Subject: Powered arm exoskeleton for safety training

We run safety courses for workers in virtual reality. The trainee wears a headset and holds a controller, but his arm feels nothing of the job. We need a powered exoskeleton for the right shoulder and elbow, carried on a vest, that pushes on the arm with the simulated forces. He walks about freely, so nothing may tie him to the floor or a wall. The wrist and hand stay free. We expect three units a year.

The arm should hang at the side, rise forward to 110 degrees and sideways to level, and twist 45 degrees each way while it hangs. The elbow should go from within 15 degrees of straight to 105 degrees of bend. Joints should reach 200 degrees a second. The machine should hold a lasting push equal to 1 kg at the forearm in any pose; the wearer carries the weight of his own arm. When the simulation commands no force, the arm should feel nearly free.

The complete outfit should weigh no more than 7.5 kg. Our chargers are for 22.2 V packs, and the drives together may take 320 W. A session lasts half an hour.

One unit serves many trainees. It must adjust to shoulder joints 170 to 190 mm from the body's midline, 35 mm of difference in shoulder height, 260 to 300 mm from shoulder to elbow, and waists from 900 mm round.

Safety comes first. The wearer must be able to stop all the drives with his left hand, and one failed contact must not keep them running. With the power cut he must still be able to move his arm. Nothing may pinch fingers or hair at the joints, and no joint may be driven past its natural range.

Use is indoors, dry, at room temperature.

# The design

## What the arm asks of the machine

Four powered axes are needed: three at the shoulder and one at the elbow. I estimate 1.2 kg for the upper-arm link, 1.2 kg for the forearm with its drive, 1.7 kg for the shoulder housing and 0.9 kg for the rear link. With the arm level and the length at its longest, the forearm cuff's middle is about 310 + 190 = 500 mm from the shoulder.

| Axis | Lasting torque, upper estimate | Rated / peak |
|---|---|---|
| A1, abduction | A3's 11.3 + 9.81 × (1.7 × 0.16 + 0.9 × 0.06) = 14.5 N m | 15 / 29 N m |
| A2, rotation | A3's 11.3 + 9.81 × 1.7 × 0.08 = 12.6 N m | 15 / 29 N m |
| A3, flexion | 9.81 × (1.2 × 0.18 + 1.2 × 0.36 + 1 × 0.50) = 11.3 N m | 15 / 29 N m |
| Elbow | 9.81 × (1.2 × 0.05 + 1 × 0.19) = 2.5 N m | 15 / 29 N m |

The elbow could use a smaller drive. At three units a year I drew one module for all four joints, but its extra mass stays open under step 5.

## Three axes through one shoulder

The axes must meet in the wearer's shoulder, or the cuffs drag on the skin as he moves.

| Layout | Size | Result |
|---|---|---|
| Axes at 90° to each other | The link from A2 to A3 spans 140 × π/2 = 220 mm | Longer, heavier link |
| Ring round the upper arm for twist | A bearing track outside a 114 mm cuff shell | The track also lies between arm and ribs |
| Oblique axes, 55° and 60° | The link spans 140 × 0.96 = 134 mm | Chosen |

With 55 + 60 = 115°, the arm hangs plumb while the rear link stands only 25° above level. A1 sits behind the shoulder, and an L-shaped link swings A2 from beside the shoulder to above it. A1 stops at 90°. There the A2 drum is 180 − 42 = 138 mm from the midline, and after 9° of give in the buffer 180 − (212 sin 9° + 42 cos 9°) = 105 mm, beside the head. A stop at 100° would let the arm rise to level, but the same give would bring the drum to 71 mm, into the head.

## One drive, used four times

| Drive | Check | Result |
|---|---|---|
| Flat motor alone | 0.167 N m against 15 | 90 times too weak |
| Planetary gear | 0.25° of backlash is 2 mm at the cuff | Felt at every reversal |
| Strain-wave gear, 120:1 | 0.167 × 120 × 0.75 = 15 N m | Chosen |

The reducer is 62 mm across and 26.5 mm long. At 200°/s the motor turns at 4,000 rpm. Twice the rated current gives the 29 N m peak. The reducer's crossed-roller bearing carries the link. At A1, with the arm forward, the weight puts about 20 N m of tilting moment on it, to be checked against the supplier's rating. A separate 25 × 32 × 4 bearing takes the wave generator's thrust off the motor.

The motor plate's 8 mm tongue holds each drive, and at A1 it holds the whole arm. I estimate 300 MPa across it in the worst pose and 456 MPa at the hole edges. 6061-T6 yields at 276 MPa, so the plate is 7075-T6, at 503 MPa.

A geared drive hides small forces, so each cuff stands on a six-axis load cell. The drives' peaks should put 320 N and 19 N m on a cell rated for 580 N and 20 N m. The moment is too close for an estimate, and has to be worked out pose by pose.

## Stops that protect the elbow

A dog on the output hub runs between two polyurethane buffers. At peak torque each takes 29 N m / 28 mm = 1,040 N on 11.5 × 5.5 mm, or 16 MPa. I estimate 3° of give there and 9° in a full-speed run. The elbow's stop is at 10°, which leaves 10 − 9 = 1° short of straight: too little on an estimate. Before anyone wears it, the stop must move toward 15°, with pin holes to suit. The stop ring has pin holes every 10°, so one ring suits all joints. The hub's flange and the ring's rim close the stops off from fingers; the encoder's read head goes in by a window of 16 × 6 mm in the rim, and a glued plug then closes it, or hair could reach the dog there.

## Links and adjustment

The two bars of the rear link are 40 × 10 mm 6061-T6. A full-speed stop at A1 gives about 80 N m and twists the forward bar. At its 30 mm waist that is 80,000 / (0.267 × 30 × 10²) = 100 MPa of shear.

- **Shoulder width:** slots in the cross beam give ±15 mm about 180 mm.
- **Height:** two locking ball guides give 40 mm.
- **Arm length:** three 8 mm rods slide in a clamp, from 250 to 310 mm. A3's peak can hold 29 / cos 60° = 58 N m of twist on them. I estimate 800 MPa, so the rods are hardened 420 steel, good for about 1,300. Their fatigue has still to be worked out. Flats stop them turning and end their travel.
- **Waist:** webbing runs back through ladder locks.

## Making three a year

No piece repays a mould or die.

| Pieces | Material | Process and what it asks |
|---|---|---|
| Motor plates, output hubs, stop blocks | 7075-T6 | Milled; the plate's two registers in one set-up |
| Stop rings | 7075-T6, black anodised | Turned, then drilled and slotted |
| Rear link, shoulder frame, bearing retainers | 6061-T6 | Milled from flat stock or block |
| Cross beam, arm head, clamp cap, elbow bracket, cuff carrier, forearm link | 6061-T6, black anodised | Milled; arm head and forearm link cut on their sides |
| Back plate | 6061-T6, black anodised | Laser-cut, one rolled bend |
| Case lid, stop spreader, strap clamps | 5052-H32, black anodised | Laser-cut flat |
| Cuff plates | 304 | Laser-cut flat |
| Input hubs | 303 | Turned in one chucking, drilled |
| Arm rods | 420 | Turned, flats milled, hardened, ground |
| Covers, cuffs, back case, rim plugs | PA12 | Printed in powder; mostly 2 to 4 mm walls |
| Vest and straps; pads and liners | Fabric; foam | Laser-cut flat; sewn, glued or clamped |
| Boards | FR4 | Board shop |

Motors, reducers, encoders, load cells, guides, battery, buckles and the stop switch are bought.

## Power, stop and cables

Four drives at rated torque and full speed take 14.4 A × 22.2 V = 320 W. The 3 Ah pack holds 67 Wh, enough for half an hour at 133 W on average.

The stop button sits on the chest. Each of its two normally closed contacts holds one of two relays in series, so either contact cuts all four motors. There are no brakes, so nothing locks the joints when the power goes.

One 6 mm sleeve runs from board to board, with two thin leads beside it from A1 to A2 and slack left for the joints. At A2 the shortest lead has about 242 mm between the rear bar's tie and the housing's grommet, for an estimated span of 212 mm with the buffer fully pressed.

## Assembly and service

Build the four drives on the bench. Sew the vest, then bolt on the back plate, guides and case. Fit A1 to the cross beam, then the rear link, the shoulder housing and the arm head. The elbow set, with rods and forearm cuff, goes in under the clamp cap, and the upper cuff follows. Plug in each board's leads before its lid goes on. At the end, run each joint to its stops by hand, zero the encoders and test the stop. Lids come off with screws, and every board lead has a plug.

## Check against the brief

| Target | Verdict |
|---|---|
| Forward 110°, twist 45° | Met: 125° and 48° |
| Sideways to level | Missed by 3°: 87° if the arm turns outward as it rises; untwisted it reaches 65° |
| Elbow 15 to 105° | Met: 10 to 120° |
| 200°/s | To be tested under load |
| 1 kg lasting push | To be tested; A1 has only 0.5 N m to spare, before the heat under its lid is counted. That has to be worked out, and A1 may need a stronger motor |
| Nearly free feel | To be tested |
| 7.5 kg | Missed: about 8.5 kg; the four motors and reducers alone are 2.4 kg |
| 22.2 V, 320 W | Met at rated torque and full speed; the controller must hold peaks down, but its 15 A limit lets 15 × 22.2 = 333 W through: it has to be 14.4 A, and less on a full pack |
| Half an hour | To be tested |
| Untethered | Met: the battery is on the back |
| Wrist and hand free | Missed: the forearm cuff ends 190 + 52 = 242 mm from the elbow. By usual proportions the wrist is at 0.146/0.186 of the upper arm's length, or 204 to 235 mm for arms of 260 to 300 mm |
| Shoulder width, height, arm length | Met: 165 to 195, 40, and 250 to 310 mm |
| Waist from 900 mm | To be tried on; estimated from 820 mm |
| Left-hand stop, one failed contact | Met by the two relays |
| Arm movable without power | To be tested; the effort through 120:1 is unmeasured, and if it is too great the ratio must come down, with stronger motors to keep the torque |
| No pinching, no overdriven joint | Missed: the arm head passes the shoulder cover by only about 5 mm, where a finger could be caught. Hair can enter the 2 mm slit between the hub's flange and the rim, which needs a felt ring. In mixed poses the stops let the shoulder past its natural range. To be tested: the stops |
| Indoors, dry, room temperature | Dry: met by vented covers; the drives' heat is to be tested |

Weak spots:
- The motor plate's hole edges have a margin of only a tenth.
- At the lowest height the raised rear link has little more than 3 mm to the padded shoulder strap when the buffer gives. A finger could be caught there: it needs more room or a guard.
- At the narrowest shoulder setting the A2 drum comes to 90 mm from the midline when the buffer gives, and the raised rear link's clearance to the shoulder strap is still to be tried there. A head 160 mm wide leaves 10 mm for the headset, so the drum must stand further out or A1 stop earlier.
- Single-axis stops can't keep a cuff off the trunk or head in every mixed pose, so the controller must. Nor do they guard the shoulder: with A1 at 90°, A2 at −50° and A3 at −70° the arm would point behind the back.
- With the power cut, only the reducers' friction holds the raised links. Their weight can turn A1 with up to 14.5 − 9.81 × 0.50 = 9.6 N m, and it turns A2 too when the arm is out to the side. The wearer may have to bear that until his arm is down. This stays open: A1 needs a balancing spring, or windings that are shorted through resistors when the relays open, so that the arm sinks slowly but can still be moved.
- Changing the arm length takes a key and six screws.

To do next. None of this is in the model that follows, and nobody may wear the machine before 1 to 3 are done and the elbow's stop is moved:

1. Make the motor plate's tongue 12 mm thick: at most 456 × 8/12 = 304 MPa, for a little more weight. Fatigue has to be checked too, as 7075-T6 lasts only to about 160 MPa. That takes 4 of the 5 mm under the drive boards, so the boards, their leads and the tongue's screws have to be laid out anew in all four drives.
2. Guard the gap between the arm head and the shoulder cover so that no finger gets in. The gap is as narrow at every angle of A3, so an earlier stop wouldn't help; the guard's shape has to be worked out to clear the head over A3's whole travel.
3. Add a second, separate monitor that opens the relays before a cuff reaches trunk or head, or the shoulder passes its natural range. The poses that it must bar, for slim and stout trainees, and its own readings of the joints' angles have to be worked out.
4. Bring the forearm cuff's end back from the wrist by at least 242 − 204 = 38 mm. Shortening it isn't enough, as the load cell's pad alone reaches 190 + 23 = 213 mm: the cell has to move toward the elbow, and the link, the elbow lid's nose and the straps have to be redrawn for it.
5. Give the elbow a smaller drive after all, with a plate, hub and stops of its own, and ask the buyer about what still exceeds 7.5 kg.
6. Ask the buyer whether 87° sideways will do.

design.py (build123d, millimetres) builds the pieces and their assembly, and ends with product, the parts list, where each made piece names the folder of its shop programs. Its other words: bodies: what moves as one, the first standing still; joins: how the copies of a body hold; joints: a tree, each at 0 in the pose drawn; holds_by: the pair that keeps a setting, or hand, or load; stops: copies that meet at the end of a range; couples: gears, screws, belts and cables; cables: drawn only; order: each copy with the way it comes from, and how far; show: about six seconds of the product at work; stands: false if it is held, hung or bolted down; mounted: what a wall, door or bench holds; yearly: how many are made in a year; spec: the ratings, loads, sizes and flows of such a product; drives: what moves each axis; tools: tool points with their payload; unit: two parts of one bought reducer or screw. Part 1 of 4:

FILE: design.py
"""A powered exoskeleton for the right arm, carried on a vest: three shoulder axes and the elbow."""

from collections import defaultdict
from math import acos, asin, atan2, copysign, cos, degrees, hypot, radians, sin, tan

from build123d import *


# ---- Skeleton
SHOULDER = (-180, 0, 1400)  # where the three shoulder axes meet
LOWEST = 770  # heights are as worn; the drawing is lowered by this, so that the strap tails end on z = 0
LEAN = 7  # of the upper back, and with it of A1
REAR_REACH = 142  # shoulder centre to the output face of A1
ARC_RADIUS = 140  # shoulder centre to the output faces of A2 and A3
ARC_ANGLE = 55  # between A2 and A3
ARM_ANGLE = 60  # between A3 and the upper arm
ARM_LENGTH = 260  # shoulder centre to elbow, as set
ELBOW_OFFSET = 99  # arm axis to the output face of the elbow drive
POSE = {"abduction": 44, "rotation": 19, "flexion": -20, "elbow": 102}
# Where the dogs touch their buffers. "abduction" is the rear link's angle above level: the arm hangs plumb at 25. At 90 the A2 drum is 138 from the midline, and 105 once the buffer has given 9 degrees, beside the head.
# The shoulder's axes would fall into one plane at rotation 90. The controller slows a joint over its last 10 degrees, and keeps the cuffs off trunk and head in mixed poses.
LIMITS = {"abduction": (0, 90), "rotation": (-50, 70), "flexion": (-70, 120), "elbow": (10, 120)}
LENGTH_TRAVEL = (-10, 50)
HEIGHT_TRAVEL = 40  # upward from the setting drawn, the lowest at which the raised rear link passes over the shoulder strap

# ---- Fits and holes
PLAY = 0.04  # comes off each spigot
LEAD_IN = 0.4
CLEAR = {2: 2.4, 3: 3.4, 4: 4.5, 5: 5.5}
PITCH = {2: 0.4, 3: 0.5, 4: 0.7, 5: 0.8}
SINK = {4: (8, 4.2), 5: (10, 5.2)}  # counterbores: across, deep
DOWEL, DOWEL_FIT = 4, 0.02  # m6 pins; holes are reamed this much under size to hold them, and over size to slide on them
TIGHT, LOOSE = DOWEL - DOWEL_FIT, DOWEL + 0.05  # a pair of sliding holes has room for the error of its pitch

# ---- Drive module: z runs from the hub toward the motor, x toward the tongue
RATIO = 120
PILOT, PILOT_HIGH = 14, 2.5
OUT_CIRCLE, OUT_DOWEL = 27, 3
RISE = 3  # the output face lies this far below z = 0
MODULE_RADIUS = ARC_RADIUS + RISE
HUB_D, HUB_SEAT, HUB_HIGH, DOG_HIGH, DOG_ROOT = 38, 36, 9, 4.5, 3.2
FLANGE_D, FLANGE_TOP = 69, 1.2 - RISE  # the hub's flange and the ring's rim shut the stops in
RING_D, RING_BORE, RING_Z, RIM_BORE, RIM_Z = 76, 50, 5, 73, FLANGE_TOP + 0.5
STOP_CIRCLE, STOP_STEP, BLOCK_PINS, BLOCK_END, BLOCK_R = 65, 10, (20, 40), 49, (22.5, 36)  # angles from the middle of the buffer
BUFFER_R, BUFFER_LONG, BUFFER_HIGH = (22.3, 35.3), 14, 6
BUFFER_ANGLE = 35  # from the middle of the dog, where they touch
SCALE_D, HEAD_WIDE, HEAD_HIGH = 44, 16, 3.5
HEAD_SCREWS = [(34, -5), (34, 5)]
GEAR_D, GEAR_Z, GEAR_TOP, GEAR_CIRCLE = 62, 11, 35.5, 56  # housed strain-wave unit, size 17
WAVE_Z, WAVE_RIM, WAVE_TOP, WAVE_BORE, WAVE_CIRCLE = 23, 28, 30, 12, 18
INPUT_D, INPUT_Z, INPUT_TOP, SET_Z = 27, WAVE_Z, 35, 26
BEARING_BORE, BEARING_D, BEARING_WIDE = 25, 32, 4  # 6705: takes the wave generator's thrust, so that the motor's bearings don't
BEARING_TOP = WAVE_TOP + BEARING_WIDE
RETAINER_D, RETAINER_CIRCLE, RETAINER_SINK = 43.6, 38, (4, 2)  # the retainers centre themselves on the motor's shaft before their screws are tightened
RETAINER_HALF = GEAR_TOP - BEARING_TOP + BEARING_WIDE / 2
PLATE_Z, PLATE_TOP, WEB_Z, PLATE_ROOM = 33.5, 41.5, 37, 30
SEAL_MEAN, SEAL_CORD, GROOVE_WIDE, GROOVE_DEEP = 48.5, 1.5, 2, 1.15
MOTOR_D, MOTOR_Z, MOTOR_TOP, MOTOR_PILOT, MOTOR_CIRCLE, SHAFT_D, SHAFT_FLAT = 43, 39.5, 66.2, 16, 22, 4, 1.5
TONGUE_END, TONGUE_WIDE, TONGUE_ROOT = 72, 46, 42
TONGUE_SCREWS = [(x, y) for x in (47, 66) for y in (-9, 9)]
TONGUE_DOWELS = [(47, 0), (66, 0)]
BOARD_X, BOARD_WIDE, BOARD_THICK, SPACER_HIGH = (34, 82), 56, 1.6, 5
BOARD_SCREWS = [(58, -19), (58, 19)]
BOARD_Z = PLATE_TOP + SPACER_HIGH
SOCKETS = {"bus 1": (1, -16), "bus 2": (1, 0), "bus 3": (0, 19), "cell": (1, 18), "motor": (0, -18), "encoder": (0, 0)}  # board edge, y; the bus sockets are in parallel
PLUGS = {"Bus plug": (10, 6.8, 5.9, 6.3, 7.7), "Motor plug": (13, 6.8, 5.9, 6.3, 7.7), "Signal plug": (6.2, 1.9, 3.4, 2.1, 3.6),  # wide, high, level over the board's underside,
         "Stop plug": (10.6, 5.2, 5.2, 3.4, 4.4), "Switch plug": (5.6, 5.2, 5.2, 3.4, 4.4), "Brake plug": (4, 6.8, 5.9, 6.3, 7.7), "Power plug": (10.2, 5.2, 6.5, 0, 7)}  # length in the socket and outside it
PEG_D, PEG_BACK, PEG_SPREAD = 3, 4.58, 2.35  # pegs of the Molex Micro-Fit 3.0 headers
POST_CIRCLE, POST_ANGLES, POST_D = 69, (70, 125, -125, -70), 6.5

# ---- Covers
WALL = 2
SKIRT_Z, SEAM_Z, LID_TOP = 5, 61, 69.5
DRUM_R, NECK_X, NECK_HALF = 42, 45, 32  # shoulder drums, and where they meet the middle cover
TUB_R, TUB_END, TUB_SILL = 50, 86, 17  # rear and elbow drums
TUB_SCREWS = [(-44, 0), (38, -36.5), (38, 36.5)]
TAIL_X, TAIL_R = 48, 16
CROOK_R = 30
RELIEF, RELIEF_X = (14, 11), (30, 58)  # chamfers on the middle cover's edges, where the raised arm's head and the rear link pass
LAP_SCREW, LAP_BOSS, LAP_DEEP = (50, 57), 6.5, 7  # ties the middle cover's side to a drum
TAIL_SCREWS = [(-54, -5), (-54, 5)]
GUARD_R, GUARD_WALL, GUARD_TOP = 22.3, 1.2, 65  # sleeve that keeps the leads off a rotor
BUS_D, BUNDLE_D, SADDLE_BORE, SADDLE_SLOT, TIE_LUG = 6, 9.6, 10, 6.4, 2.4
VENT_D, VENT_ROWS, VENT_PITCH, TOP_VENT_ROWS = 3.5, 17, 7, 5
RIM_VENTS, RIM_VENT_D = range(40, 91, 10), 3  # in the shoulder lid's rim, beside A3
TUB_SLOTS, TUB_SLOT_Z = range(132, 169, 6), (38, 57)  # to each side, in the back of a tub, beside the motor
NOSE_END, NOSE_HALF, NOSE_TOP = 140, 19, 16
CABLE_Z, CABLE_EXIT = 53, 97  # level of the cables round a motor, and the angle at which they leave a tub
SERVICE_R, SERVICE_ARC, SERVICE_STEP = 21, 135, 45  # each of the two bends of A2's service loop

# ---- Links
BAR_WIDE, BAR_THICK = 40, 10
CORNER_LEG, CORNER_CHEEK = 40, 4
CORNER_SCREWS = [(18, 9), (32, -9)]  # from the inner corner, across
CORNER_DOWELS = [(18, -9), (32, 9)]
SCALLOP_X, SCALLOP_R, SCALLOP_DEEP = 74, 30, 10  # in the forward bar, for the housing swung back
TIE_HOLE, TIE_HOLE_D = (80, -15), 3  # in the rear bar's lower edge: the harness is tied off here, between A1's loop and A2's
STANDOFF_WIDE, STANDOFF_THICK = 2.5, 1
FRAME_WIDE, FRAME_THICK = 28, 12
FRAME_SCREW = (56.5, 27)
# The rods are 6.5 thick over a long flat, on which the cap bears: they can't turn in the clamp, and the flat's ends stop the slide.
# At full length, under the 58 N m of twist that A3's peak holds, each takes 13 N m of the 20 that the cap grips, and reaches about 800 MPa of its 1300.
ROD_D, ROD_PITCH = 8, 14  # fore and aft
ROD_X, ROD_Z, ROD_FLAT, TRACK_DEEP, TRACK_ROOT = -96, (24, 200), 1, 1.5, 0.5
ROD_Y = (-ROD_PITCH, 0, ROD_PITCH)
CLAMP_WIDE, CLAMP_THICK, CLAMP_GAP, CLAMP_Z = BAR_WIDE, 14, 1, (68, 152)
GRIP_Z, CAP_RELIEF = 78, 2  # above this level the cap clears the rods' round ends
CLAMP_SCREWS = [(y, z) for z in (94, 119, 144) for y in (-ROD_PITCH / 2, ROD_PITCH / 2)]  # squeeze all three rods; a half turn with an angled key frees them
KEEPER_AT, KEEPER_D, KEEPER_LONG = (ROD_PITCH, 83), 4, 6
SOCKET_Z, ROD_SET_Z = (174, 207), 190
CARRIER_X, CARRIER_WIDE, CARRIER_FOOT = (-84, -76), BAR_WIDE, (225, 241)
CARRIER_SCREWS = [(-12, 233), (12, 233)]
CARRIER_DOWEL = (0, 233)
# Six-axis cells of 580 N and 20 N m: the drives' peaks put 320 N and 19 N m on one at most.
CELL_D, CELL_HIGH, CELL_PILOT, CELL_CIRCLE, CELL_THREAD, CELL_GRIP = 45, 16, 10, 30, 7, 4
UPPER_CELL_Z, FORE_CELL_X = 192, 178
FORE_KNEE, FORE_ANKLE, FORE_Z = 88, 136, -2
CUFF_WALL, LINER, STRAP_THICK = 4, 5, 1.5
UPPER_CUFF_R, UPPER_CUFF_Z, UPPER_CUFF_SLANT, UPPER_CUFF_ARC = 57, (98, 213), 16, (-45, 185)
# Below its strap the shell is cut away in front: with the elbow at its stop, nothing hard is within 45 of the forearm's axis.
UPPER_STRAP_Z, CROOK_Z, CROOK_ANGLE = 175, 189, -28  # the strap runs square to the arm and above the load cell's level, out of the crook
FORE_CUFF_R, FORE_CUFF_HALF, FORE_CUFF_ARC, FORE_STRAP_X = 46, 52, (-100, 100), 38
CUFF_PAD, CUFF_WEB, CUFF_PLATE = 4, 4, 1.5  # a load cell's seat stands off its cuff; the wall there, and the steel plate that spreads the screws' load
CARRYING_ANGLE = 10  # the forearm cuff's axis runs outward from the middle of the elbow
FORE_PAD = (ELBOW_OFFSET + RISE + FORE_Z - CELL_HIGH) * cos(radians(CARRYING_ANGLE)) - FORE_CELL_X * sin(radians(CARRYING_ANGLE)) - FORE_CUFF_R
SEAT_HALF, SEAT_DEEP, SEAT_R, CUFF_PLATE_D, RIB_HIGH, RIB_OFFSET = 23, 20, 12, 40, 4, 7
SHROUD, SHROUD_HIGH = 52, 11
# A strap is clamped on one edge of its cuff, runs over the open side and through a cam buckle, and has 70 of tail to pull.
UPPER_STRAP_WIDE, UPPER_STRAP_ARC, UPPER_ANCHOR, UPPER_BUCKLE = 25, (30, 330), 323, 115  # the buckle is behind the arm, out of the forearm's way
FORE_STRAP_WIDE, FORE_STRAP_ARC, FORE_ANCHOR, FORE_BUCKLE = 25, (62, 400), 75, -75
ANCHOR_BAR, ANCHOR_SCREWS = (12, 26, 3), [(0, -7), (0, 7)]
BUCKLE_EAR, EAR_HIGH = 6, 3  # a buckle's screws stand this far beside the strap

# ---- Back unit
BEAM_THICK, BEAM_END, SLOT_TRAVEL = 16, 266, 15
RAIL_X, RAIL_WIDE, RAIL_HIGH, RAIL_LONG, RAIL_SCREWS = 50, 15, 13, 110, (-36, 0, 36)
GUIDE_HIGH, CARRIAGE_WIDE, CARRIAGE_LONG, CARRIAGE_SCREW = 28, 34, 50, 10
RAIL_Y, RAIL_STOP = HEIGHT_TRAVEL / 2, (CARRIAGE_LONG + HEIGHT_TRAVEL) / 2 + 3.5
BACK_THICK, BACK_HALF, BACK_TOP, BACK_KNEE, BACK_BEND, LUMBAR_LONG = 4, 85, 76, -100, 40, 195
COLLAR_D = 6  # of the bushes by which bolts clamp past the cloth
VEST_BOLTS = [(x, y) for x in (-73, 73) for y in (38, -75)]
CASE_WIDE, CASE_LONG, CASE_DEEP, CASE_WALL, CASE_LID, CASE_DROP = 150, 180, 32.5, 2.5, 2, 105
CASE_BOLTS = [(x, y) for x in (-65, 65) for y in (-55, 55)]
CASE_POSTS = [(x, y) for x in (-68, 68) for y in (-83, 83)]
BATTERY, BATTERY_Y, BATTERY_PAD = (112, 68, 22), -50, 11  # the lid squeezes the pad by a good quarter
MAIN_BOARD, MAIN_Y, MAIN_Z = (104, 72), 24, 10
MAIN_SCREWS = [(x, y) for x in (-48, 48) for y in (-32, 32)]
MAIN_SOCKETS = {"bus": 30, "switch": -14, "stop": -30}  # along the top edge
SIDE_SOCKETS = {"battery": -19, "brake": 12}  # along the right edge
ROCKER_X, CASE_PORT_Z, JACK_Y, JACK_D = 6, 16.5, -8, 8
RESISTOR_AT, RESISTOR_HIGH = (38, 66), 5

FRONT_Y, FRONT_X, FRONT_TOP, FRONT_BOTTOM = -132, -3, 1468, 1092
FRONT_FLAT, FRONT_BEND, WING_ANGLE, WING = 55, 150, 16, 43
PANEL, PAD, WEBBING, FLAP = 2, 10, 1.5, 3
ROW_WIDE, ROWS = 25, (1280, 1330, 1380, 1430)
FLAP_TOP, FLAP_BAND = 1264, 38
VEST_HALF, VEST_TOP = 140, 48  # back panel
YOKE_WIDE, YOKE_THICK, YOKE_LAP, YOKE_PAD = 58, 3, 24, 12
WAIST_Z, WAIST_WIDE, WAIST_FROM, CHEST_Z, CHEST_WIDE = 1165, 76, 42, 1362, 50
WAIST_RUN, CHEST_RUN, SEWN_LAP = 120, 130, 40  # the bands end on the flanks, and webbing runs on from there to a ladder lock on the back
LOCK_BAR, LOCK_BASE = 2, 1.5  # radius of the bar that the webbing turns back round; how far a lock lifts its webbing
CAM_BAR, CAM_BAR_X, LOOP_LONG = 1.5, 14, 32  # a cam buckle hangs by this bar in a loop of webbing, which is sewn to the front panel under the strap's tail
CAM_LIFT = 2 * (WEBBING + CAM_BAR)
STOP_AT, STOP_BOX, STOP_BASE, STOP_LID, STOP_STROKE = (16, 1347), 72, 37, 15, 4
STOP_BOLTS = [(-22, 8), (22, 8)]
STOP_LEAD, STOP_LEAD_D, STOP_FLOOR, GROMMET_D, SPREADER_THICK = (0, 8), 3, 6, 11, 3
PAD_GAP = 26  # between the two front pads, where the spreader and the stop's lead lie
CHANNEL_ANGLE, LOOP_WIDE = 8, 10  # the upper pad ends this far round the chest's left curve, and the lead rises between it and the side pad
STOP_SCREWS = [(x, y) for x in (-26, 26) for y in (-26, 26)]

ADD, CUT = Mode.ADD, Mode.SUBTRACT
STAND = (Align.CENTER, Align.CENTER, Align.MIN)
SIDE = Plane(origin=(0, 0, 0), x_dir=(1, 0, 0), z_dir=(0, -1, 0))  # sketch x, y = piece x, z
END = Plane.YZ  # sketch x, y = piece y, z


# ---- Features
def polar(r, angle):
    return r * cos(radians(angle)), r * sin(radians(angle))


def circle_of(count, across, first=0):
    return [polar(across / 2, first + k * 360 / count) for k in range(count)]


def rod(d, z0, z1, at=((0, 0),), plane=Plane.XY, mode=ADD):
    with Locations(*[plane.location * Pos(x, y, min(z0, z1)) for x, y in at]):
        Cylinder(d / 2, abs(z1 - z0), align=STAND, mode=mode)


def bore(d, z0, z1, at=((0, 0),), plane=Plane.XY):
    rod(d, z0, z1, at, plane, CUT)


def lead_in(d, z, way, at=((0, 0),), plane=Plane.XY):
    """Chamfers the mouth of a bore that opens at z toward way."""
    with Locations(*[plane.location * Pos(x, y, z - way * LEAD_IN) * Rot(X=90 - 90 * way) for x, y in at]):
        Cone(d / 2, d / 2 + LEAD_IN, LEAD_IN, align=STAND, mode=CUT)


def block(x, y, z, r=0, plane=Plane.XY, mode=ADD):
    with BuildSketch(plane.offset(z[0])) as s, Locations((sum(x) / 2, sum(y) / 2)):
        RectangleRounded(x[1] - x[0], y[1] - y[0], r) if r else Rectangle(x[1] - x[0], y[1] - y[0])
    extrude(s.sketch, z[1] - z[0], dir=plane.z_dir, mode=mode)


def slab(sketch, z0, z1, plane=Plane.XY, mode=ADD):
    extrude(plane.offset(z0) * sketch, z1 - z0, dir=plane.z_dir, mode=mode)


def outline(*corners):
    """A polygon; a corner (x, y, r) is rounded."""
    with BuildSketch() as s:
        with BuildLine():
            Polyline(*[c[:2] for c in corners], close=True)
        make_face()
        for x, y, r in (c for c in corners if len(c) == 3):
            fillet(s.vertices().sort_by_distance((x, y, 0))[0], r)
    return s.sketch


def turned(*profile, mode=ADD):
    revolve(SIDE * outline(*profile), Axis.Z, mode=mode)


def spigot(d, z0, z1):
    """A pilot from z0 to its chamfered end at z1."""
    back = LEAD_IN if z1 > z0 else -LEAD_IN
    turned((0, z0), (d / 2, z0), (d / 2, z1 - back), (d / 2 - LEAD_IN, z1), (0, z1))


def sector(r0, r1, arc, z0, z1, mode=ADD):
    revolve(Rot(Z=arc[0]) * (SIDE * outline((r0, z0), (r1, z0), (r1, z1), (r0, z1))), Axis.Z, arc[1] - arc[0], mode=mode)


def radial(angle):
    """The plane whose z points outward from the Z axis at that angle, and whose y is Z."""
    return Plane(origin=(0, 0, 0), x_dir=(*polar(1, angle + 90), 0), z_dir=(*polar(1, angle), 0))


def half(size):
    return -size / 2, size / 2


def teardrop(r, x, y, inset=0):
    """A drum whose wall runs out along two tangents to a neck 2 y wide at x; inset gives the room inside it."""
    angle = degrees(atan2(y, x) + acos(r / hypot(x, y)))
    y -= inset / sin(radians(angle))
    with BuildSketch() as s:
        with BuildLine():
            ThreePointArc(polar(r - inset, angle), (inset - r, 0), polar(r - inset, -angle))
            Polyline(polar(r - inset, -angle), (x, -y), (x, y), polar(r - inset, angle))
        make_face()
    return s.sketch


def bar_outline(long, wide):
    """A bar with a round end about the origin."""
    with BuildSketch() as s:
        Circle(wide / 2)
        Rectangle(long, wide, align=(Align.MIN, Align.CENTER))
    return s.sketch


OUT_SCREWS = circle_of(6, OUT_CIRCLE, 30)
OUT_PIN = [(OUT_CIRCLE / 2, 0)]
GEAR_BOLTS = circle_of(6, GEAR_CIRCLE, 30)
MOTOR_SCREWS = circle_of(3, MOTOR_CIRCLE, 60)
WAVE_SCREWS = circle_of(3, WAVE_CIRCLE, 60)
RETAINER_SCREWS = circle_of(3, RETAINER_CIRCLE)
STOP_HOLES = [polar(STOP_CIRCLE / 2, a) for a in range(BUFFER_ANGLE - STOP_STEP, 360 - 2 * STOP_STEP, STOP_STEP)]
BLOCK_HOLES = [polar(STOP_CIRCLE / 2, a) for a in BLOCK_PINS]
POSTS = [polar(POST_CIRCLE / 2, a) for a in POST_ANGLES]
CELL_SCREWS = circle_of(4, CELL_CIRCLE, 45)
BLIND = 4  # depth of the pilot holes in a link


def output_seat(plane=Plane.XY, thick=BAR_THICK):
    """The holes by which a link is piloted, clocked and bolted on an output hub that lies above the plane."""
    bore(PILOT, -BLIND, 0, plane=plane)
    lead_in(PILOT, 0, 1, plane=plane)
    bore(OUT_DOWEL + DOWEL_FIT, -thick, 0, OUT_PIN, plane)
    bore(CLEAR[4], -thick, 0, OUT_SCREWS, plane)
    bore(SINK[4][0], -thick, SINK[4][1] - BAR_THICK, OUT_SCREWS, plane)


def tongue_seat(thick, plane=Plane.XY):
    """The holes of a link on which the tongue of a motor plate lies."""
    bore(4, PLATE_Z - thick, PLATE_Z, TONGUE_SCREWS, plane)
    bore(TIGHT, PLATE_Z - thick, PLATE_Z, TONGUE_DOWELS, plane)
    lead_in(TIGHT, PLATE_Z, 1, TONGUE_DOWELS, plane)


# ---- Sheet that is cut flat and bent. A bend is (x, y, heading, inner radius, angle), from where it begins in the blank.
def k_factor(r, t):
    return 0.5 if r > 3 * t else 0.43 if r > t else 0.38


def allowance(r, angle, t):
    return radians(abs(angle)) * (r + k_factor(r, t) * t)


def past_bend(bend, t):
    """Where a bend puts the part of the blank that lies beyond it."""
    x, y, heading, r, angle = bend
    line, centre = Pos(x, y) * Rot(Z=heading), r + t if angle > 0 else -r
    return line * Pos(0, 0, centre) * Rot(Y=-angle) * Pos(-allowance(r, angle, t), 0, -centre) * line.inverse()


def folded(blank, t, *chains):
    """The blank, t thick, bent along each chain of bends outward from the part that stays flat."""
    far, solids = 6000, []
    zone = lambda line, x0, x1: line * Pos((x0 + x1) / 2, 0) * Face.make_rect(x1 - x0, far)
    base = blank.face()
    for chain in chains:
        place, rest = Location(), base
        for k, bend in enumerate(chain):
            x, y, heading, r, angle = bend
            line, long = Pos(x, y) * Rot(Z=heading), allowance(r, angle, t)
            near = (rest - zone(line, 0, far)).face()
            if k:
                solids.append(place * Solid.extrude(near, (0, 0, t)))
            else:
                base = near
            first, *_, last = (line.inverse() * (rest - zone(line, -far, 0) - zone(line, long, far)).face()).edges().sort_by(Axis.X)
            cut, drift = Pos(0, first.center().Y, t / 2) * Face.make_rect(first.length, t, Plane.YZ), last.center().Y - first.center().Y
            axis = Axis((0, 0, r + t if angle > 0 else -r), (0, -angle, 0))
            if abs(drift) < 0.001:
                solids.append(place * line * Solid.revolve(cut, abs(angle), axis))
            else:  # a strip that crosses the bend aslant winds along it
                solids.append(place * line * Solid.make_loft([Pos(0, drift * i / 12) * cut.outer_wire().rotate(axis, abs(angle) * i / 12) for i in range(13)]))
            rest, place = (rest - zone(line, -far, long)).face(), place * past_bend(bend, t)
        solids.append(place * Solid.extrude(rest, (0, 0, t)))
    with BuildPart() as p:
        add([Solid.extrude(base, (0, 0, t)), *solids])
    return p.part


def course(moves, wide, t):
    """Blank, bends and far end of a strap that starts along x. A move is a length, ("roll", inner radius, angle),
    the same with the slant of the roll's line, or, in shaped cloth only, ("turn", radius, angle) in its plane."""
    at, place, bends, faces = Location(), Location(), [], []
    for move in moves:
        kind, r, angle, slant = (*move, 0)[:4] if isinstance(move, tuple) else ("run", move, 0, 0)
        if kind == "turn":
            centre = r if angle > 0 else -r
            faces.append(at * Face.revolve(Edge.make_line((0, -wide / 2), (0, wide / 2)), abs(angle), Axis((0, centre, 0), (0, 0, angle))))
            at *= Pos(0, centre) * Rot(Z=angle) * Pos(0, -centre)
            continue
        if kind == "roll":
            bends.append((at.position.X, at.position.Y, at.orientation.Z + slant, r, angle))
            place *= past_bend(bends[-1], t)
        long = allowance(r, angle, t) / cos(radians(slant)) if kind == "roll" else r
        faces.append(at * Pos(long / 2, 0) * Face.make_rect(long, wide))
        at *= Pos(long, 0)
    with BuildSketch() as s:
        add([f if f.normal_at().Z > 0 else -f for f in faces])
    return s.sketch, bends, place * at


def closing(moves, t, start, target):
    """The length that moves(length) needs for the strap to end lying on the target plane."""
    off = [(target.inverse() * start * course(moves(run), 10, t)[2]).position.Z for run in (10, 110)]
    return 10 - 100 * off[0] / (off[1] - off[0])


TORSO = Pos(0, 0, -LOWEST) * Pos(*SHOULDER) * Rot(X=LEAN)
REAR = TORSO * Rot(Y=POSE["abduction"] - 90) * Rot(Z=180)  # z along A2, y forward
HOUSING = REAR * Rot(Z=POSE["rotation"])
ARM = HOUSING * Rot(Y=ARC_ANGLE) * Rot(Z=POSE["flexion"]) * Rot(Y=ARM_ANGLE)  # z down the upper arm, x inward, y forward
ACROSS = Pos(0, 0, -MODULE_RADIUS) * Rot(Y=ARC_ANGLE) * Pos(0, 0, MODULE_RADIUS) * Rot(Z=180)  # A3's module seen from A2's
HEAD_SEAT = Rot(Y=-ARM_ANGLE) * Pos(0, 0, ARC_RADIUS)  # A3's hub seen from the arm
ELBOW_SEAT = Pos(-ELBOW_OFFSET, 0, ARM_LENGTH) * Rot(Y=-90) * Rot(Z=180)  # the elbow's hub seen from the arm
M1 = TORSO * Pos(0, REAR_REACH + RISE, 0) * Rot(X=-90)
M2 = HOUSING * Pos(0, 0, MODULE_RADIUS)
M3 = M2 * ACROSS
M4 = ARM * ELBOW_SEAT * Pos(0, 0, RISE) * Rot(Z=POSE["elbow"] - 180)
H1 = M1 * Pos(0, 0, -RISE) * Rot(Z=180 + POSE["abduction"])
H2 = REAR * Pos(0, 0, ARC_RADIUS) * Rot(Z=-90)
H3 = ARM * HEAD_SEAT
H4 = ARM * ELBOW_SEAT
CORNER = REAR * Pos(0, BAR_THICK - REAR_REACH, ARC_RADIUS - BAR_THICK) * Rot(Z=90)  # x forward, z along A2
BEAM_Z = PLATE_Z - BEAM_THICK
SPINE_X = -SHOULDER[0]
BACK = M1 * Pos(SPINE_X, 0, BEAM_Z - GUIDE_HIGH - BACK_THICK) * Rot(Z=180)  # on the back plate's inner face: y up, z rearward
LUMBAR = BACK * past_bend((0, BACK_KNEE, -90, BACK_BEND, -LEAN), BACK_THICK) * Pos(0, BACK_KNEE - allowance(BACK_BEND, LEAN, BACK_THICK))
CASE = LUMBAR * Pos(0, -CASE_DROP, BACK_THICK)
FRONT = Pos(FRONT_X, FRONT_Y, -LOWEST) * Rot(X=90)  # behind the front panel: y up, z forward
STOP = FRONT * Pos(STOP_AT[0] - FRONT_X, STOP_AT[1], PANEL + WEBBING)
UPPER_CELL = ARM * Pos(CARRIER_X[1], 0, UPPER_CELL_Z) * Rot(Y=90)
FORE_CELL = M4 * Pos(FORE_CELL_X, 0, FORE_Z) * Rot(Y=180)
UPPER_SEAT = Pos(UPPER_CUFF_R + CUFF_PAD, 0) * END.location  # on each cuff, the face that lies on its load cell
FORE_PAD_SEAT = Pos(FORE_CUFF_R + FORE_PAD, 0) * Rot(Y=-CARRYING_ANGLE) * END.location
ON_CELL = Plane(origin=(0, 0, CELL_HIGH), x_dir=(0, -1, 0), z_dir=(0, 0, -1)).location
UPPER_CUFF, FORE_CUFF = UPPER_CELL * ON_CELL * UPPER_SEAT.inverse(), FORE_CELL * ON_CELL * FORE_PAD_SEAT.inverse()


def wing(side, height, level):
    """On the front panel's left (1) or right (-1) wing, where its flat begins: y up, z outward."""
    return FRONT * Pos(side * FRONT_FLAT, height, -FRONT_BEND) * Rot(Y=side * WING_ANGLE) * Pos(0, 0, FRONT_BEND + level)


# ---- Drive module: made pieces
def make_motor_plate():
    with BuildPart() as p:
        with BuildSketch(Plane.XY.offset(PLATE_Z)) as s:
            Circle(RING_D / 2)
            Rectangle(TONGUE_END, TONGUE_WIDE, align=(Align.MIN, Align.CENTER))
            fillet(s.vertices().group_by(Axis.X)[-1], 4)
            fillet([v for v in s.vertices() if abs(v.Y) > 1 and v.X < RING_D / 2], 7)
        extrude(amount=PLATE_TOP - PLATE_Z)
        bore(GEAR_D, PLATE_Z, GEAR_TOP)  # register of the reducer
        lead_in(GEAR_D, PLATE_Z, -1)
        sector((SEAL_MEAN - GROOVE_WIDE) / 2, (SEAL_MEAN + GROOVE_WIDE) / 2, (0, 360), GEAR_TOP, GEAR_TOP + GROOVE_DEEP, CUT)
        bore(PLATE_ROOM, GEAR_TOP, WEB_Z)
        bore(MOTOR_PILOT, WEB_Z, MOTOR_Z)  # register of the motor
        bore(MOTOR_D + 1, MOTOR_Z, PLATE_TOP)
        lead_in(MOTOR_PILOT, MOTOR_Z, 1)
        bore(CLEAR[3], PLATE_Z, PLATE_TOP, GEAR_BOLTS + MOTOR_SCREWS)
        bore(3, PLATE_Z, PLATE_TOP, POSTS + BOARD_SCREWS)
        bore(2, GEAR_TOP, MOTOR_Z, RETAINER_SCREWS)
        bore(CLEAR[4], PLATE_Z, PLATE_TOP, TONGUE_SCREWS)
        bore(SINK[4][0], PLATE_TOP - SINK[4][1], PLATE_TOP, TONGUE_SCREWS)
        bore(LOOSE, PLATE_Z, PLATE_TOP, TONGUE_DOWELS)
        lead_in(LOOSE, PLATE_Z, -1, TONGUE_DOWELS)
    return p.part


def make_input_hub():
    with BuildPart() as p:
        rod(INPUT_D, BEARING_TOP, INPUT_TOP)
        spigot(BEARING_BORE, BEARING_TOP, WAVE_TOP)  # k5
        spigot(WAVE_BORE - PLAY, WAVE_TOP, INPUT_Z)
        bore(SHAFT_D, INPUT_Z, INPUT_TOP)
        lead_in(SHAFT_D, INPUT_TOP, 1)
        bore(3, WAVE_TOP, INPUT_TOP, WAVE_SCREWS)
        bore(3, 0, WAVE_BORE / 2, [(0, SET_Z)], END)  # set screw, on the shaft's flat
    return p.part


def make_bearing_retainer():
    """Two of these, face to face on z = 0, shut the input bearing's outer ring in."""
    with BuildPart() as p:
        rod(RETAINER_D, 0, RETAINER_HALF)
        bore(PLATE_ROOM, 0, RETAINER_HALF)
        bore(BEARING_D, 0, BEARING_WIDE / 2)  # H7
        lead_in(BEARING_D, 0, -1)
        bore(CLEAR[2], 0, RETAINER_HALF, RETAINER_SCREWS)
        bore(RETAINER_SINK[0], RETAINER_HALF - RETAINER_SINK[1], RETAINER_HALF, RETAINER_SCREWS)
    return p.part


def make_stop_ring():
    with BuildPart() as p:
        rod(RING_D, RIM_Z, GEAR_Z)
        bore(RIM_BORE, RIM_Z, RING_Z)
        bore(RING_BORE, RING_Z, GEAR_Z)
        lead_in(RING_BORE, GEAR_Z, 1)
        block((0, RING_D), half(HEAD_WIDE + 0.2), (RIM_Z, RING_Z + HEAD_HIGH), mode=CUT)  # slot of the read head
        bore(2, RING_Z, GEAR_Z, HEAD_SCREWS)
        bore(3, RING_Z, GEAR_Z, GEAR_BOLTS)
        bore(TIGHT, RING_Z, GEAR_Z, STOP_HOLES)
    return p.part


def make_rim_plug():
    """Closes the window in the stop ring's rim by which the read head goes in."""
    with BuildPart() as p:
        sector(RIM_BORE / 2, RING_D / 2, (-20, 20), RIM_Z, RING_Z)
        block((0, RING_D), half(HEAD_WIDE + 0.2), (RIM_Z, RING_Z), mode=Mode.INTERSECT)
    return p.part


def make_stop_block():
    """Stands on two pins behind a buffer, whose middle lies along x; turned over, it serves the other end."""
    with BuildPart() as p:
        sector(*BLOCK_R, (0, BLOCK_END), *half(BUFFER_HIGH))
        block((0, RING_D), half(BUFFER_LONG), half(BUFFER_HIGH), mode=CUT)
        bore(LOOSE, *half(BUFFER_HIGH), BLOCK_HOLES)
    return p.part


def make_stop_buffer():
    with BuildPart() as p:
        block(BUFFER_R, half(BUFFER_LONG), half(BUFFER_HIGH))
    return p.part


def dog_outline():
    """The hub with its dog, which points away from the link; each flank lies flat on a buffer."""
    flank = [(Rot(Z=180 - BUFFER_ANGLE) * Pos(along, BUFFER_LONG / 2)).position for along in (HUB_D / 2 - 5, FLANGE_D)]
    with BuildSketch() as s:
        add(outline(*[(v.X, v.Y) for v in flank], *[(v.X, -v.Y) for v in flank[::-1]]))
        Circle(FLANGE_D / 2, mode=Mode.INTERSECT)
        Circle(HUB_D / 2)
        fillet([v for v in s.vertices() if abs(v.Y) > 1 and hypot(v.X, v.Y) < HUB_D / 2 + 1], DOG_ROOT)
    return s.sketch


def make_output_hub():
    with BuildPart() as p:
        rod(FLANGE_D, -RISE, FLANGE_TOP)
        slab(dog_outline(), FLANGE_TOP, DOG_HIGH)
        rod(HUB_D, DOG_HIGH, RING_Z)
        spigot(HUB_SEAT - PLAY, RING_Z, HUB_HIGH)  # seat of the encoder ring
        spigot(PILOT - PLAY, HUB_HIGH, HUB_HIGH + PILOT_HIGH)
        spigot(PILOT - PLAY, -RISE, -RISE - PILOT_HIGH)
        bore(CLEAR[4], -RISE, HUB_HIGH, OUT_SCREWS)
        bore(OUT_DOWEL - DOWEL_FIT, -RISE, HUB_HIGH, OUT_PIN)
    return p.part


def make_drive_board():
    with BuildPart() as p:
        block(BOARD_X, half(BOARD_WIDE), (0, BOARD_THICK), 2)
        bore(3.2, 0, BOARD_THICK, BOARD_SCREWS)
        pegs = [SOCKETS[name] for name in ("bus 1", "bus 2", "bus 3")] + [(SOCKETS["motor"][0], SOCKETS["motor"][1] + y) for y in (-PEG_SPREAD, PEG_SPREAD)]
        bore(PEG_D, 0, BOARD_THICK, [(BOARD_X[edge] + PEG_BACK * (1 - 2 * edge), y) for edge, y in pegs])
    return p.part


# ---- Drive module: bought pieces
def make_motor_stator():
    with BuildPart() as p:
        rod(MOTOR_D, MOTOR_Z, 46)
        spigot(MOTOR_PILOT, MOTOR_Z, MOTOR_Z - 2)
        block((0, 30), (-8, 8), (44.4, 46), 1)  # tab of its Hall board
        rod(14, 46, 63)
        for angle in range(0, 360, 30):  # wound teeth
            block((-2, 2), (49, 61), (6, 17), plane=radial(angle))
            block((-3.6, 3.6), (50, 60), (16, 17.5), plane=radial(angle))
        bore(SHAFT_D + 0.1, MOTOR_Z - 2, 63)
        bore(3, MOTOR_Z, MOTOR_Z + 5, MOTOR_SCREWS)
    return p.part


def make_motor_rotor():
    with BuildPart() as p:
        turned((0, INPUT_Z), (SHAFT_D / 2, INPUT_Z), (SHAFT_D / 2, 63.1), (6, 63.1), (6, 64), (18.4, 64), (18.4, 47), (MOTOR_D / 2, 47), (MOTOR_D / 2, MOTOR_TOP, 1.5), (0, MOTOR_TOP))
        bore(7, 63, MOTOR_TOP, circle_of(6, 25))
        block((SHAFT_FLAT, SHAFT_D), half(SHAFT_D), (INPUT_Z, WAVE_TOP), mode=CUT)
    return p.part


def make_reducer_case():
    with BuildPart() as p:
        turned((22, GEAR_Z - 1.5), (RING_BORE / 2, GEAR_Z - 1.5), (RING_BORE / 2, GEAR_Z), (GEAR_D / 2, GEAR_Z), (GEAR_D / 2, GEAR_TOP), (22, GEAR_TOP),
               (22, 18.1), (25.1, 15), (22, 11.9))  # the vee is the race of its crossed rollers
        bore(CLEAR[3], GEAR_Z, GEAR_TOP, GEAR_BOLTS)
    return p.part


def make_reducer_output():
    with BuildPart() as p:
        turned((0, HUB_HIGH), (21.95, HUB_HIGH), (21.95, 12), (24.95, 15), (21.95, 18), (21.95, 20), (21.2, 20), (21.2, WAVE_Z), (21.95, WAVE_Z), (21.95, WAVE_RIM), (20.6, WAVE_RIM), (20.6, 19), (0, 19))
        bore(PILOT, HUB_HIGH, HUB_HIGH + 3)
        bore(4, HUB_HIGH, HUB_HIGH + 8, OUT_SCREWS)
        bore(OUT_DOWEL, HUB_HIGH, HUB_HIGH + 5, OUT_PIN)
    return p.part


def make_wave_generator():
    with BuildPart() as p:
        rod(41, WAVE_Z, WAVE_RIM)
        rod(INPUT_D, WAVE_RIM, WAVE_TOP)
        sector(15, 16, (0, 360), WAVE_RIM - 1, WAVE_RIM, CUT)
        bore(WAVE_BORE, WAVE_Z, WAVE_TOP)
        bore(CLEAR[3], WAVE_Z, WAVE_TOP, WAVE_SCREWS)
    return p.part


def make_read_head():
    with BuildPart() as p:
        block((SCALE_D / 2 + 0.5, RING_D / 2), half(HEAD_WIDE), (RING_Z, RING_Z + HEAD_HIGH), 1)
        bore(CLEAR[2], RING_Z, GEAR_Z, HEAD_SCREWS)
        bore(4.2, RING_Z, RING_Z + 2, HEAD_SCREWS)
    return p.part


def make_sleeve(outer, inner, high):
    """Washers, spacers, and the rings of the encoder and the input bearing."""
    with BuildPart() as p:
        rod(outer, 0, high)
        bore(inner, 0, high)
    return p.part


def make_plug(name):
    """x points out of the socket, from its mouth; z = 0 is the board's underside."""
    wide, high, level, nose, back = PLUGS[name]
    with BuildPart() as p:
        block(half(wide), [level + z for z in half(high)], (-nose, back), high / 8, END)
        if nose:  # latch
            slab(outline((0.2, level + high / 2), (back, level + high / 2), (back - 1, level + high / 2 + 1), (0.2, level + high / 2 + 1.6)), *half(wide / 3), SIDE)
        block(half(wide - 1), [level + z for z in half(max(high - 2, 1.5) if wide > 6 else 4.2)], (-nose, back), plane=END, mode=CUT)
    return p.part


def make_load_cell():
    with BuildPart() as p:
        rod(CELL_D, 0, CELL_HIGH)
        sector(CELL_D / 2 - 1, CELL_D, (0, 360), CELL_HIGH - 5, CELL_HIGH - 4, CUT)  # gap under its measuring plate
        spigot(CELL_PILOT - PLAY, 0, -1.5)
        spigot(CELL_PILOT - PLAY, CELL_HIGH, CELL_HIGH + 1.5)
        bore(4, 0, CELL_THREAD, CELL_SCREWS)
        bore(4, CELL_HIGH - CELL_THREAD, CELL_HIGH, CELL_SCREWS)
    return p.part


# ---- Links
def bar(long):
    """The rear link's two bars, each in the frame of its hub."""
    with BuildPart() as p:
        slab(bar_outline(long, BAR_WIDE), -BAR_THICK, 0)
        output_seat()
    return p.part


REAR_BAR_LONG, REACH_BAR_LONG = ARC_RADIUS - BAR_THICK, REAR_REACH
REAR_BAR_SCREWS, REAR_BAR_DOWELS = ([(REAR_BAR_LONG - u, v) for u, v in at] for at in (CORNER_SCREWS, CORNER_DOWELS))
REACH_BAR_SCREWS, REACH_BAR_DOWELS = ([(REACH_BAR_LONG - BAR_THICK - u, v) for u, v in at] for at in (CORNER_SCREWS, CORNER_DOWELS))


def corner_holes(screws, dowels):
    bore(CLEAR[5], -BAR_THICK, 0, screws)
    bore(SINK[5][0], -SINK[5][1], 0, screws)
    bore(LOOSE, -BAR_THICK, 0, dowels)
    lead_in(LOOSE, -BAR_THICK, -1, dowels)


def make_rear_bar():
    with BuildPart() as p:
        add(bar(REAR_BAR_LONG))
        corner_holes(REAR_BAR_SCREWS, REAR_BAR_DOWELS)
        bore(TIE_HOLE_D, -BAR_THICK, 0, [TIE_HOLE])
        lead_in(TIE_HOLE_D, 0, 1, [TIE_HOLE])
        lead_in(TIE_HOLE_D, -BAR_THICK, -1, [TIE_HOLE])
    return p.part


def make_reach_bar():
    with BuildPart() as p:
        add(bar(REACH_BAR_LONG))
        corner_holes(REACH_BAR_SCREWS, REACH_BAR_DOWELS)
        bore(2 * SCALLOP_R, -BAR_THICK, 0, [(SCALLOP_X, BAR_WIDE / 2 - SCALLOP_DEEP + SCALLOP_R)])
    return p.part


def make_corner_bracket():
    with BuildPart() as p:
        slab(outline((0, 0), (CORNER_LEG, 0), (CORNER_LEG, -BAR_THICK), (BAR_THICK, -CORNER_LEG), (0, -CORNER_LEG)), *half(BAR_WIDE), SIDE)
        block(half(BAR_WIDE - 2 * CORNER_CHEEK), (-2 * CORNER_LEG, -BAR_THICK), (BAR_THICK, CORNER_LEG), 4.5, END, CUT)
        for d, at in ((5, CORNER_SCREWS), (TIGHT, CORNER_DOWELS)):
            bore(d, -BAR_THICK - 1, 0, [(u, -v) for u, v in at])
            bore(d, 0, BAR_THICK, [(v, -u) for u, v in at], END)
    return p.part


def bent_band(z0, z1, x, r0=0, r1=0):
    """The side view of what runs from x on A2's module to x on A3's, between the levels z0 and z1."""
    there = lambda z: tuple((ACROSS * Pos(x, 0, z)).position)[::2]
    corner = lambda z, r: ((MODULE_RADIUS + z) * tan(radians(ARC_ANGLE / 2)), z, r)[:3 if r else 2]
    return outline((x, z0), corner(z0, r0), there(z0), there(z1), corner(z1, r1), (x, z1))


SEATS = [Plane.XY, Plane(ACROSS)]
FRAME_SCREWS = [tuple((seat.location * Pos(FRAME_SCREW[0], 0, FRAME_SCREW[1])).position)[::2] for seat in SEATS]


def make_shoulder_frame():
    with BuildPart() as p:
        slab(bent_band(PLATE_Z - FRAME_THICK, PLATE_Z, TONGUE_ROOT, 12, 20), *half(FRAME_WIDE), SIDE)
        for seat in SEATS:
            tongue_seat(FRAME_THICK, seat)
        bore(3 - PITCH[3], *half(FRAME_WIDE), FRAME_SCREWS, SIDE)
        bore(3, FRAME_WIDE / 2 - 8, FRAME_WIDE / 2, FRAME_SCREWS, SIDE)
    return p.part


def make_cross_beam():
    with BuildPart() as p:
        block((TONGUE_ROOT, BEAM_END), half(FRAME_WIDE), (BEAM_Z, PLATE_Z), 3)
        tongue_seat(BEAM_THICK)
        for wide, floor in ((CLEAR[5], BEAM_Z), (18, BEAM_Z + 6)):  # slots for the shoulder's width
            with BuildSketch(Plane.XY.offset(floor)), Locations((SPINE_X - RAIL_X, 0), (SPINE_X + RAIL_X, 0)):
                SlotCenterToCenter(2 * (CARRIAGE_SCREW + SLOT_TRAVEL), wide)
            extrude(amount=BEAM_THICK, mode=CUT)
    return p.part


CLAMP_OUT, CLAMP_IN = ROD_X - CLAMP_THICK / 2, ROD_X + CLAMP_THICK / 2
TRACK_X = ROD_X + ROD_D / 2 - TRACK_DEEP
SPLIT_X = TRACK_X - CLAMP_GAP


def on_head(along, below):
    return tuple((HEAD_SEAT * Pos(along, 0, -below)).position)[::2]


def head_outline():
    edge = BAR_WIDE / 2
    knee = (ARC_RADIUS * sin(radians(ARM_ANGLE)) + CLAMP_OUT) / cos(radians(ARM_ANGLE))
    return outline(on_head(-edge, 0), (*on_head(knee, 0), 7), (CLAMP_OUT, CLAMP_Z[1]), (SPLIT_X, CLAMP_Z[1]), (SPLIT_X, CLAMP_Z[0]), on_head(-edge, BAR_THICK))

def make_arm_head():
    """A wedge on A3's hub; its leg is the outer half of the rod clamp."""
    with BuildPart() as p:
        slab(head_outline(), *half(CLAMP_WIDE), SIDE)
        output_seat(Plane(HEAD_SEAT), 45)
        for y in ROD_Y:
            slab(Pos(ROD_X, y) * bar_outline(ROD_D, ROD_D), 0, CLAMP_Z[1], mode=CUT)
        bore(4, CLAMP_OUT - 12, SPLIT_X, CLAMP_SCREWS, END)
    return p.part


def make_clamp_cap():
    with BuildPart() as p:
        block(half(CLAMP_WIDE), CLAMP_Z, (TRACK_X, CLAMP_IN), 2, END)
        block(half(CLAMP_WIDE), (CLAMP_Z[0], GRIP_Z), (TRACK_X, TRACK_X + CAP_RELIEF), plane=END, mode=CUT)
        bore(CLEAR[4], TRACK_X, CLAMP_IN, CLAMP_SCREWS, END)
        bore(KEEPER_D, TRACK_X, CLAMP_IN, [KEEPER_AT], END)
    return p.part


ROD_TRACK = (GRIP_Z - LENGTH_TRAVEL[1] - TRACK_ROOT, CLAMP_Z[1] - LENGTH_TRAVEL[0] + TRACK_ROOT)
ROD_SEAT = (ROD_SET_Z - 3.5, ROD_SET_Z + 3.5)


def make_arm_rod():
    r = (ROD_D - PLAY) / 2
    with BuildPart() as p:
        turned((0, ROD_Z[0]), (r - 0.5, ROD_Z[0]), (r, ROD_Z[0] + 0.5), (r, ROD_Z[1] - 0.5), (r - 0.5, ROD_Z[1]), (0, ROD_Z[1]))
        for span, deep in ((ROD_TRACK, TRACK_DEEP), (ROD_SEAT, ROD_FLAT)):  # flats for the cap and the set screw
            block((ROD_D / 2 - deep, ROD_D), span, half(ROD_D), TRACK_ROOT, SIDE, CUT)
    return p.part


def on_elbow(y, z):
    """A place on the arm's outer side in the frame of the elbow's hub."""
    return ARM_LENGTH - z, -y


BRACKET_TOP, BRACKET_STEP = ARM_LENGTH - SOCKET_Z[0], ARM_LENGTH - SOCKET_Z[1]
ROD_LEVEL, ROD_FLOOR = -ELBOW_OFFSET - ROD_X, ARM_LENGTH - ROD_Z[1] - 1
ROD_SETS = [on_elbow(y, ROD_SET_Z) for y in ROD_Y]


def make_elbow_bracket():
    with BuildPart() as p:
        slab(bar_outline(BRACKET_TOP, CLAMP_WIDE), -BAR_THICK, 0)
        block((BRACKET_STEP, BRACKET_TOP), half(CLAMP_WIDE), (0, CLAMP_THICK - BAR_THICK))
        output_seat()
        bore(ROD_D, ROD_FLOOR, BRACKET_TOP, [(y, ROD_LEVEL) for y in ROD_Y], END)
        lead_in(ROD_D, BRACKET_TOP, 1, [(y, ROD_LEVEL) for y in ROD_Y], END)
        bore(3, -BAR_THICK, ROD_LEVEL, ROD_SETS)
        bore(5, -BAR_THICK, 0, [on_elbow(*at) for at in CARRIER_SCREWS])
        bore(TIGHT, -BAR_THICK, 0, [on_elbow(*CARRIER_DOWEL)])
    return p.part


def on_carrier(y, z):
    """A place on the arm's outer side in the frame of the upper load cell."""
    return UPPER_CELL_Z - z, y


CARRIER_THICK, CARRIER_DEEP = CARRIER_X[1] - CARRIER_X[0], CARRIER_X[1] - CLAMP_IN


def cell_seat(thick, plane=Plane.XY):
    """The holes of a link, thick below the plane, on which a load cell stands."""
    bore(CELL_PILOT, -thick, 0, plane=plane)
    lead_in(CELL_PILOT, 0, 1, plane=plane)
    bore(CLEAR[4], -thick, 0, CELL_SCREWS, plane)
    bore(SINK[4][0], -thick, -CELL_GRIP, CELL_SCREWS, plane)


def make_cuff_carrier():
    foot = [UPPER_CELL_Z - z for z in CARRIER_FOOT[::-1]]
    screws = [on_carrier(*at) for at in CARRIER_SCREWS]
    with BuildPart() as p:
        block((foot[0], CELL_D / 2), half(CARRIER_WIDE), (-CARRIER_THICK, 0))
        block(foot, half(CARRIER_WIDE), (-CARRIER_DEEP, -CARRIER_THICK))
        fillet(p.edges().filter_by(Axis.Z).group_by(Axis.X)[-1], 12)
        cell_seat(CARRIER_THICK)
        bore(CLEAR[5], -CARRIER_DEEP, 0, screws)
        bore(SINK[5][0], -SINK[5][1], 0, screws)
        bore(LOOSE, -CARRIER_DEEP, 0, [on_carrier(*CARRIER_DOWEL)])
    return p.part


FORE_SEAT = Plane(Pos(FORE_CELL_X, 0, FORE_Z) * Rot(Y=180))
PADDLE_X, PADDLE_WIDE = [FORE_CELL_X + x for x in half(BAR_WIDE)], BAR_WIDE  # the link widens under its load cell


def forearm_outline():
    end, top = PADDLE_X[1], FORE_Z + BAR_THICK
    return outline((TONGUE_ROOT, PLATE_Z), (FORE_KNEE + 3, PLATE_Z, 20), (FORE_ANKLE + 3, top, 12), (end, top, 3), (end, FORE_Z),
                   (FORE_ANKLE, FORE_Z, 20), (FORE_KNEE, PLATE_Z - BAR_THICK, 12), (TONGUE_ROOT, PLATE_Z - BAR_THICK))


def make_forearm_link():
    with BuildPart() as p:
        slab(forearm_outline(), *half(PADDLE_WIDE), SIDE)
        for side in (-1, 1):
            block((0, PADDLE_X[0]), sorted((side * FRAME_WIDE / 2, side * PADDLE_WIDE)), (FORE_Z, PLATE_Z), mode=CUT)
        tongue_seat(BAR_THICK)
        cell_seat(BAR_THICK, FORE_SEAT)
    return p.part


# ---- Covers
LID_IN = LID_TOP - WALL


def posts(r):
    """Pillars that stand on a motor plate and carry a lid, webbed to a wall of radius r."""
    rod(POST_D, PLATE_TOP, LID_IN, POSTS)
    for angle in POST_ANGLES if r else ():
        block((-1.5, 1.5), (PLATE_TOP, SEAM_Z - 1), (POST_CIRCLE / 2, r - WALL / 2), plane=radial(angle))
    bore(CLEAR[3] + 0.2, PLATE_TOP, LID_TOP, POSTS)


def rotor_guard(top):
    sector(GUARD_R, GUARD_R + GUARD_WALL, (0, 360), PLATE_TOP, top)
    block((GUARD_R - 5, GUARD_R + 3), (-9, 9), (PLATE_TOP, 46.5), mode=CUT)  # passes the tab of the Hall board
    for angle in (45, 90, 150, 210, 270, 315):  # air slots
        block((-1.5, 1.5), (PLATE_TOP + 6, GUARD_TOP - 3), (GUARD_R - 1, GUARD_R + GUARD_WALL + 0.5), plane=radial(angle), mode=CUT)


SADDLE_AT = (-4, -66, 58)
TAIL_LUG, REAR_LUG = (Pos(*at) * END.location for at in ((-TAIL_X - 3, 0, CABLE_Z), (SADDLE_AT[0] + 12, *SADDLE_AT[1:])))


def tie_lug():
    """Stands off a saddle, over the leads; a cable tie binds them to it. z runs along the leads."""
    with BuildPart() as p:
        rod(BUNDLE_D + TIE_LUG, -0.5, 4.5, [(0, TIE_LUG / 2)])
        rod(BUNDLE_D + TIE_LUG + 1.6, 3.2, 4.5, [(0, TIE_LUG / 2)])
        bore(SADDLE_BORE, -1, 5)
        block((-10, 10), (-10, 0.5), (-1, 5), mode=CUT)
    return p.part


def make_drum_cover():
    with BuildPart() as p:
        slab(teardrop(DRUM_R, NECK_X, NECK_HALF), SKIRT_Z, SEAM_Z - 0.2)
        chamfer([e for e in p.edges().group_by(Axis.Z)[0] if e.center().X < NECK_X - 1], 1)
        slab(teardrop(DRUM_R, NECK_X, NECK_HALF, WALL), SKIRT_Z, SEAM_Z, mode=CUT)
        for rise, arc in ((7, 180), (RELIEF[1] + 2, -180)):  # the skirt clears the raised arm's head by an even gap
            revolve(SIDE * outline((DRUM_R + 1, SKIRT_Z - 0.5), (DRUM_R + 15, SKIRT_Z - 0.5), (DRUM_R + 15, SKIRT_Z - 0.5 + rise)), Axis.Z, arc, mode=CUT)
        (x, z), inner = LAP_SCREW, NECK_HALF - WALL - 0.2
        block((NECK_X - 6, NECK_X), [z + v for v in half(LAP_BOSS - 1)], (inner - 1, NECK_HALF - 0.2), plane=SIDE)  # lap behind the middle cover's side
        block((NECK_X - 6, x), [z + v for v in half(LAP_BOSS - 1)], (inner - WALL, inner), plane=SIDE)
        rod(LAP_BOSS, inner - LAP_DEEP, inner, [LAP_SCREW], SIDE)
        bore(2.3, inner - LAP_DEEP, inner, [LAP_SCREW], SIDE)
        for angle in POST_ANGLES:
            block((-1.5, 1.5), (PLATE_TOP, PLATE_TOP + 4), (GUARD_R + 0.5, POST_CIRCLE / 2), plane=radial(angle))
        posts(DRUM_R)
        rotor_guard(GUARD_TOP)
        block((-7, 7), (CABLE_Z - 7, LID_TOP), (DRUM_R - 5, DRUM_R + 1), 2, radial(180), CUT)  # cable notch
    return p.part


BEND_Z = NECK_X / tan(radians(ARC_ANGLE / 2)) - MODULE_RADIUS  # the lid is bent about this level, at the neck
BEND_AXIS = Axis((NECK_X, 0, BEND_Z), (0, 1, 0))
CROOK = Pos(0, 0, -MODULE_RADIUS) * Rot(Y=ARC_ANGLE / 2)  # z from the shoulder centre through the middle of the housing
CROOK_HOLE, CROOK_BORE, CROOK_BOSS = (5, -20.5), 14.5, (MODULE_RADIUS + 16, MODULE_RADIUS + 22)  # a plug passes once the grommet is out


def make_middle_cover():
    inner = NECK_HALF - WALL
    with BuildPart() as p:
        slab(bent_band(SKIRT_Z, SEAM_Z - 0.2, NECK_X + 0.2, CROOK_R, SEAM_Z - BEND_Z - 1), -NECK_HALF, NECK_HALF, SIDE)
        slab(bent_band(SKIRT_Z + WALL, LID_TOP, NECK_X, CROOK_R + WALL), -inner, inner, SIDE, CUT)
        for seat in SEATS:  # the floor reaches to the stop rings
            block((RELIEF_X[0], NECK_X + 1), (-inner + 1, inner - 1), (SKIRT_Z, SKIRT_Z + WALL), plane=seat)
        for seat, side in ((SEATS[0], -1), (SEATS[1], -1), (SEATS[1], 1)):
            edge, (wide, high) = Plane(seat.location * Pos(0, side * NECK_HALF, SKIRT_Z) * END.location), RELIEF
            wedge = lambda start, foot, more: outline((-side * start, foot), (-side * (wide + more - foot * wide / high), foot), (-side * start, (wide + more - start) * high / wide))
            slab(wedge(1, 1, 3.5), NECK_X + 0.2, RELIEF_X[1] + WALL, edge)
            slab(wedge(WALL + 1, 1, 3.5), RELIEF_X[0], NECK_X + 0.2, edge)
            slab(wedge(0, 0, 0), RELIEF_X[0] - 1, RELIEF_X[1], edge, CUT)
        for seat in SEATS:
            bore(RING_D + 4, SKIRT_Z, SKIRT_Z + 2 * RELIEF[1], plane=seat)
            bore(3.3, inner, NECK_HALF, [LAP_SCREW], Plane(seat.location * SIDE.location))
        rod(10, FRAME_WIDE / 2, inner + 1, FRAME_SCREWS, SIDE)
        bore(CLEAR[3] + 0.2, 0, NECK_HALF, FRAME_SCREWS, SIDE)
        bore(6.5, FRAME_WIDE / 2 + 4, NECK_HALF, FRAME_SCREWS, SIDE)
        rod(CROOK_BORE + 3.5, *CROOK_BOSS, [CROOK_HOLE], Plane(CROOK))
        bore(CROOK_BORE, MODULE_RADIUS, MODULE_RADIUS + 30, [CROOK_HOLE], Plane(CROOK))
    return p.part


def lid_outline(tail, inset=0):
    """One end of the shoulder lid; the lower one runs out to a tail."""
    with BuildSketch() as s:
        add(teardrop(DRUM_R, NECK_X - 1.5, NECK_HALF, inset))
        Rectangle(NECK_X, 2 * (NECK_HALF - inset), align=(Align.MIN, Align.CENTER))
        if tail:
            angle = 180 - degrees(acos((DRUM_R - TAIL_R) / TAIL_X))
            big, small = polar(DRUM_R - inset, angle), polar(TAIL_R - inset, angle)
            add(outline(big, (small[0] - TAIL_X, small[1]), (small[0] - TAIL_X, -small[1]), (big[0], -big[1])))
            with Locations((-TAIL_X, 0)):
                Circle(TAIL_R - inset)
    return s.sketch
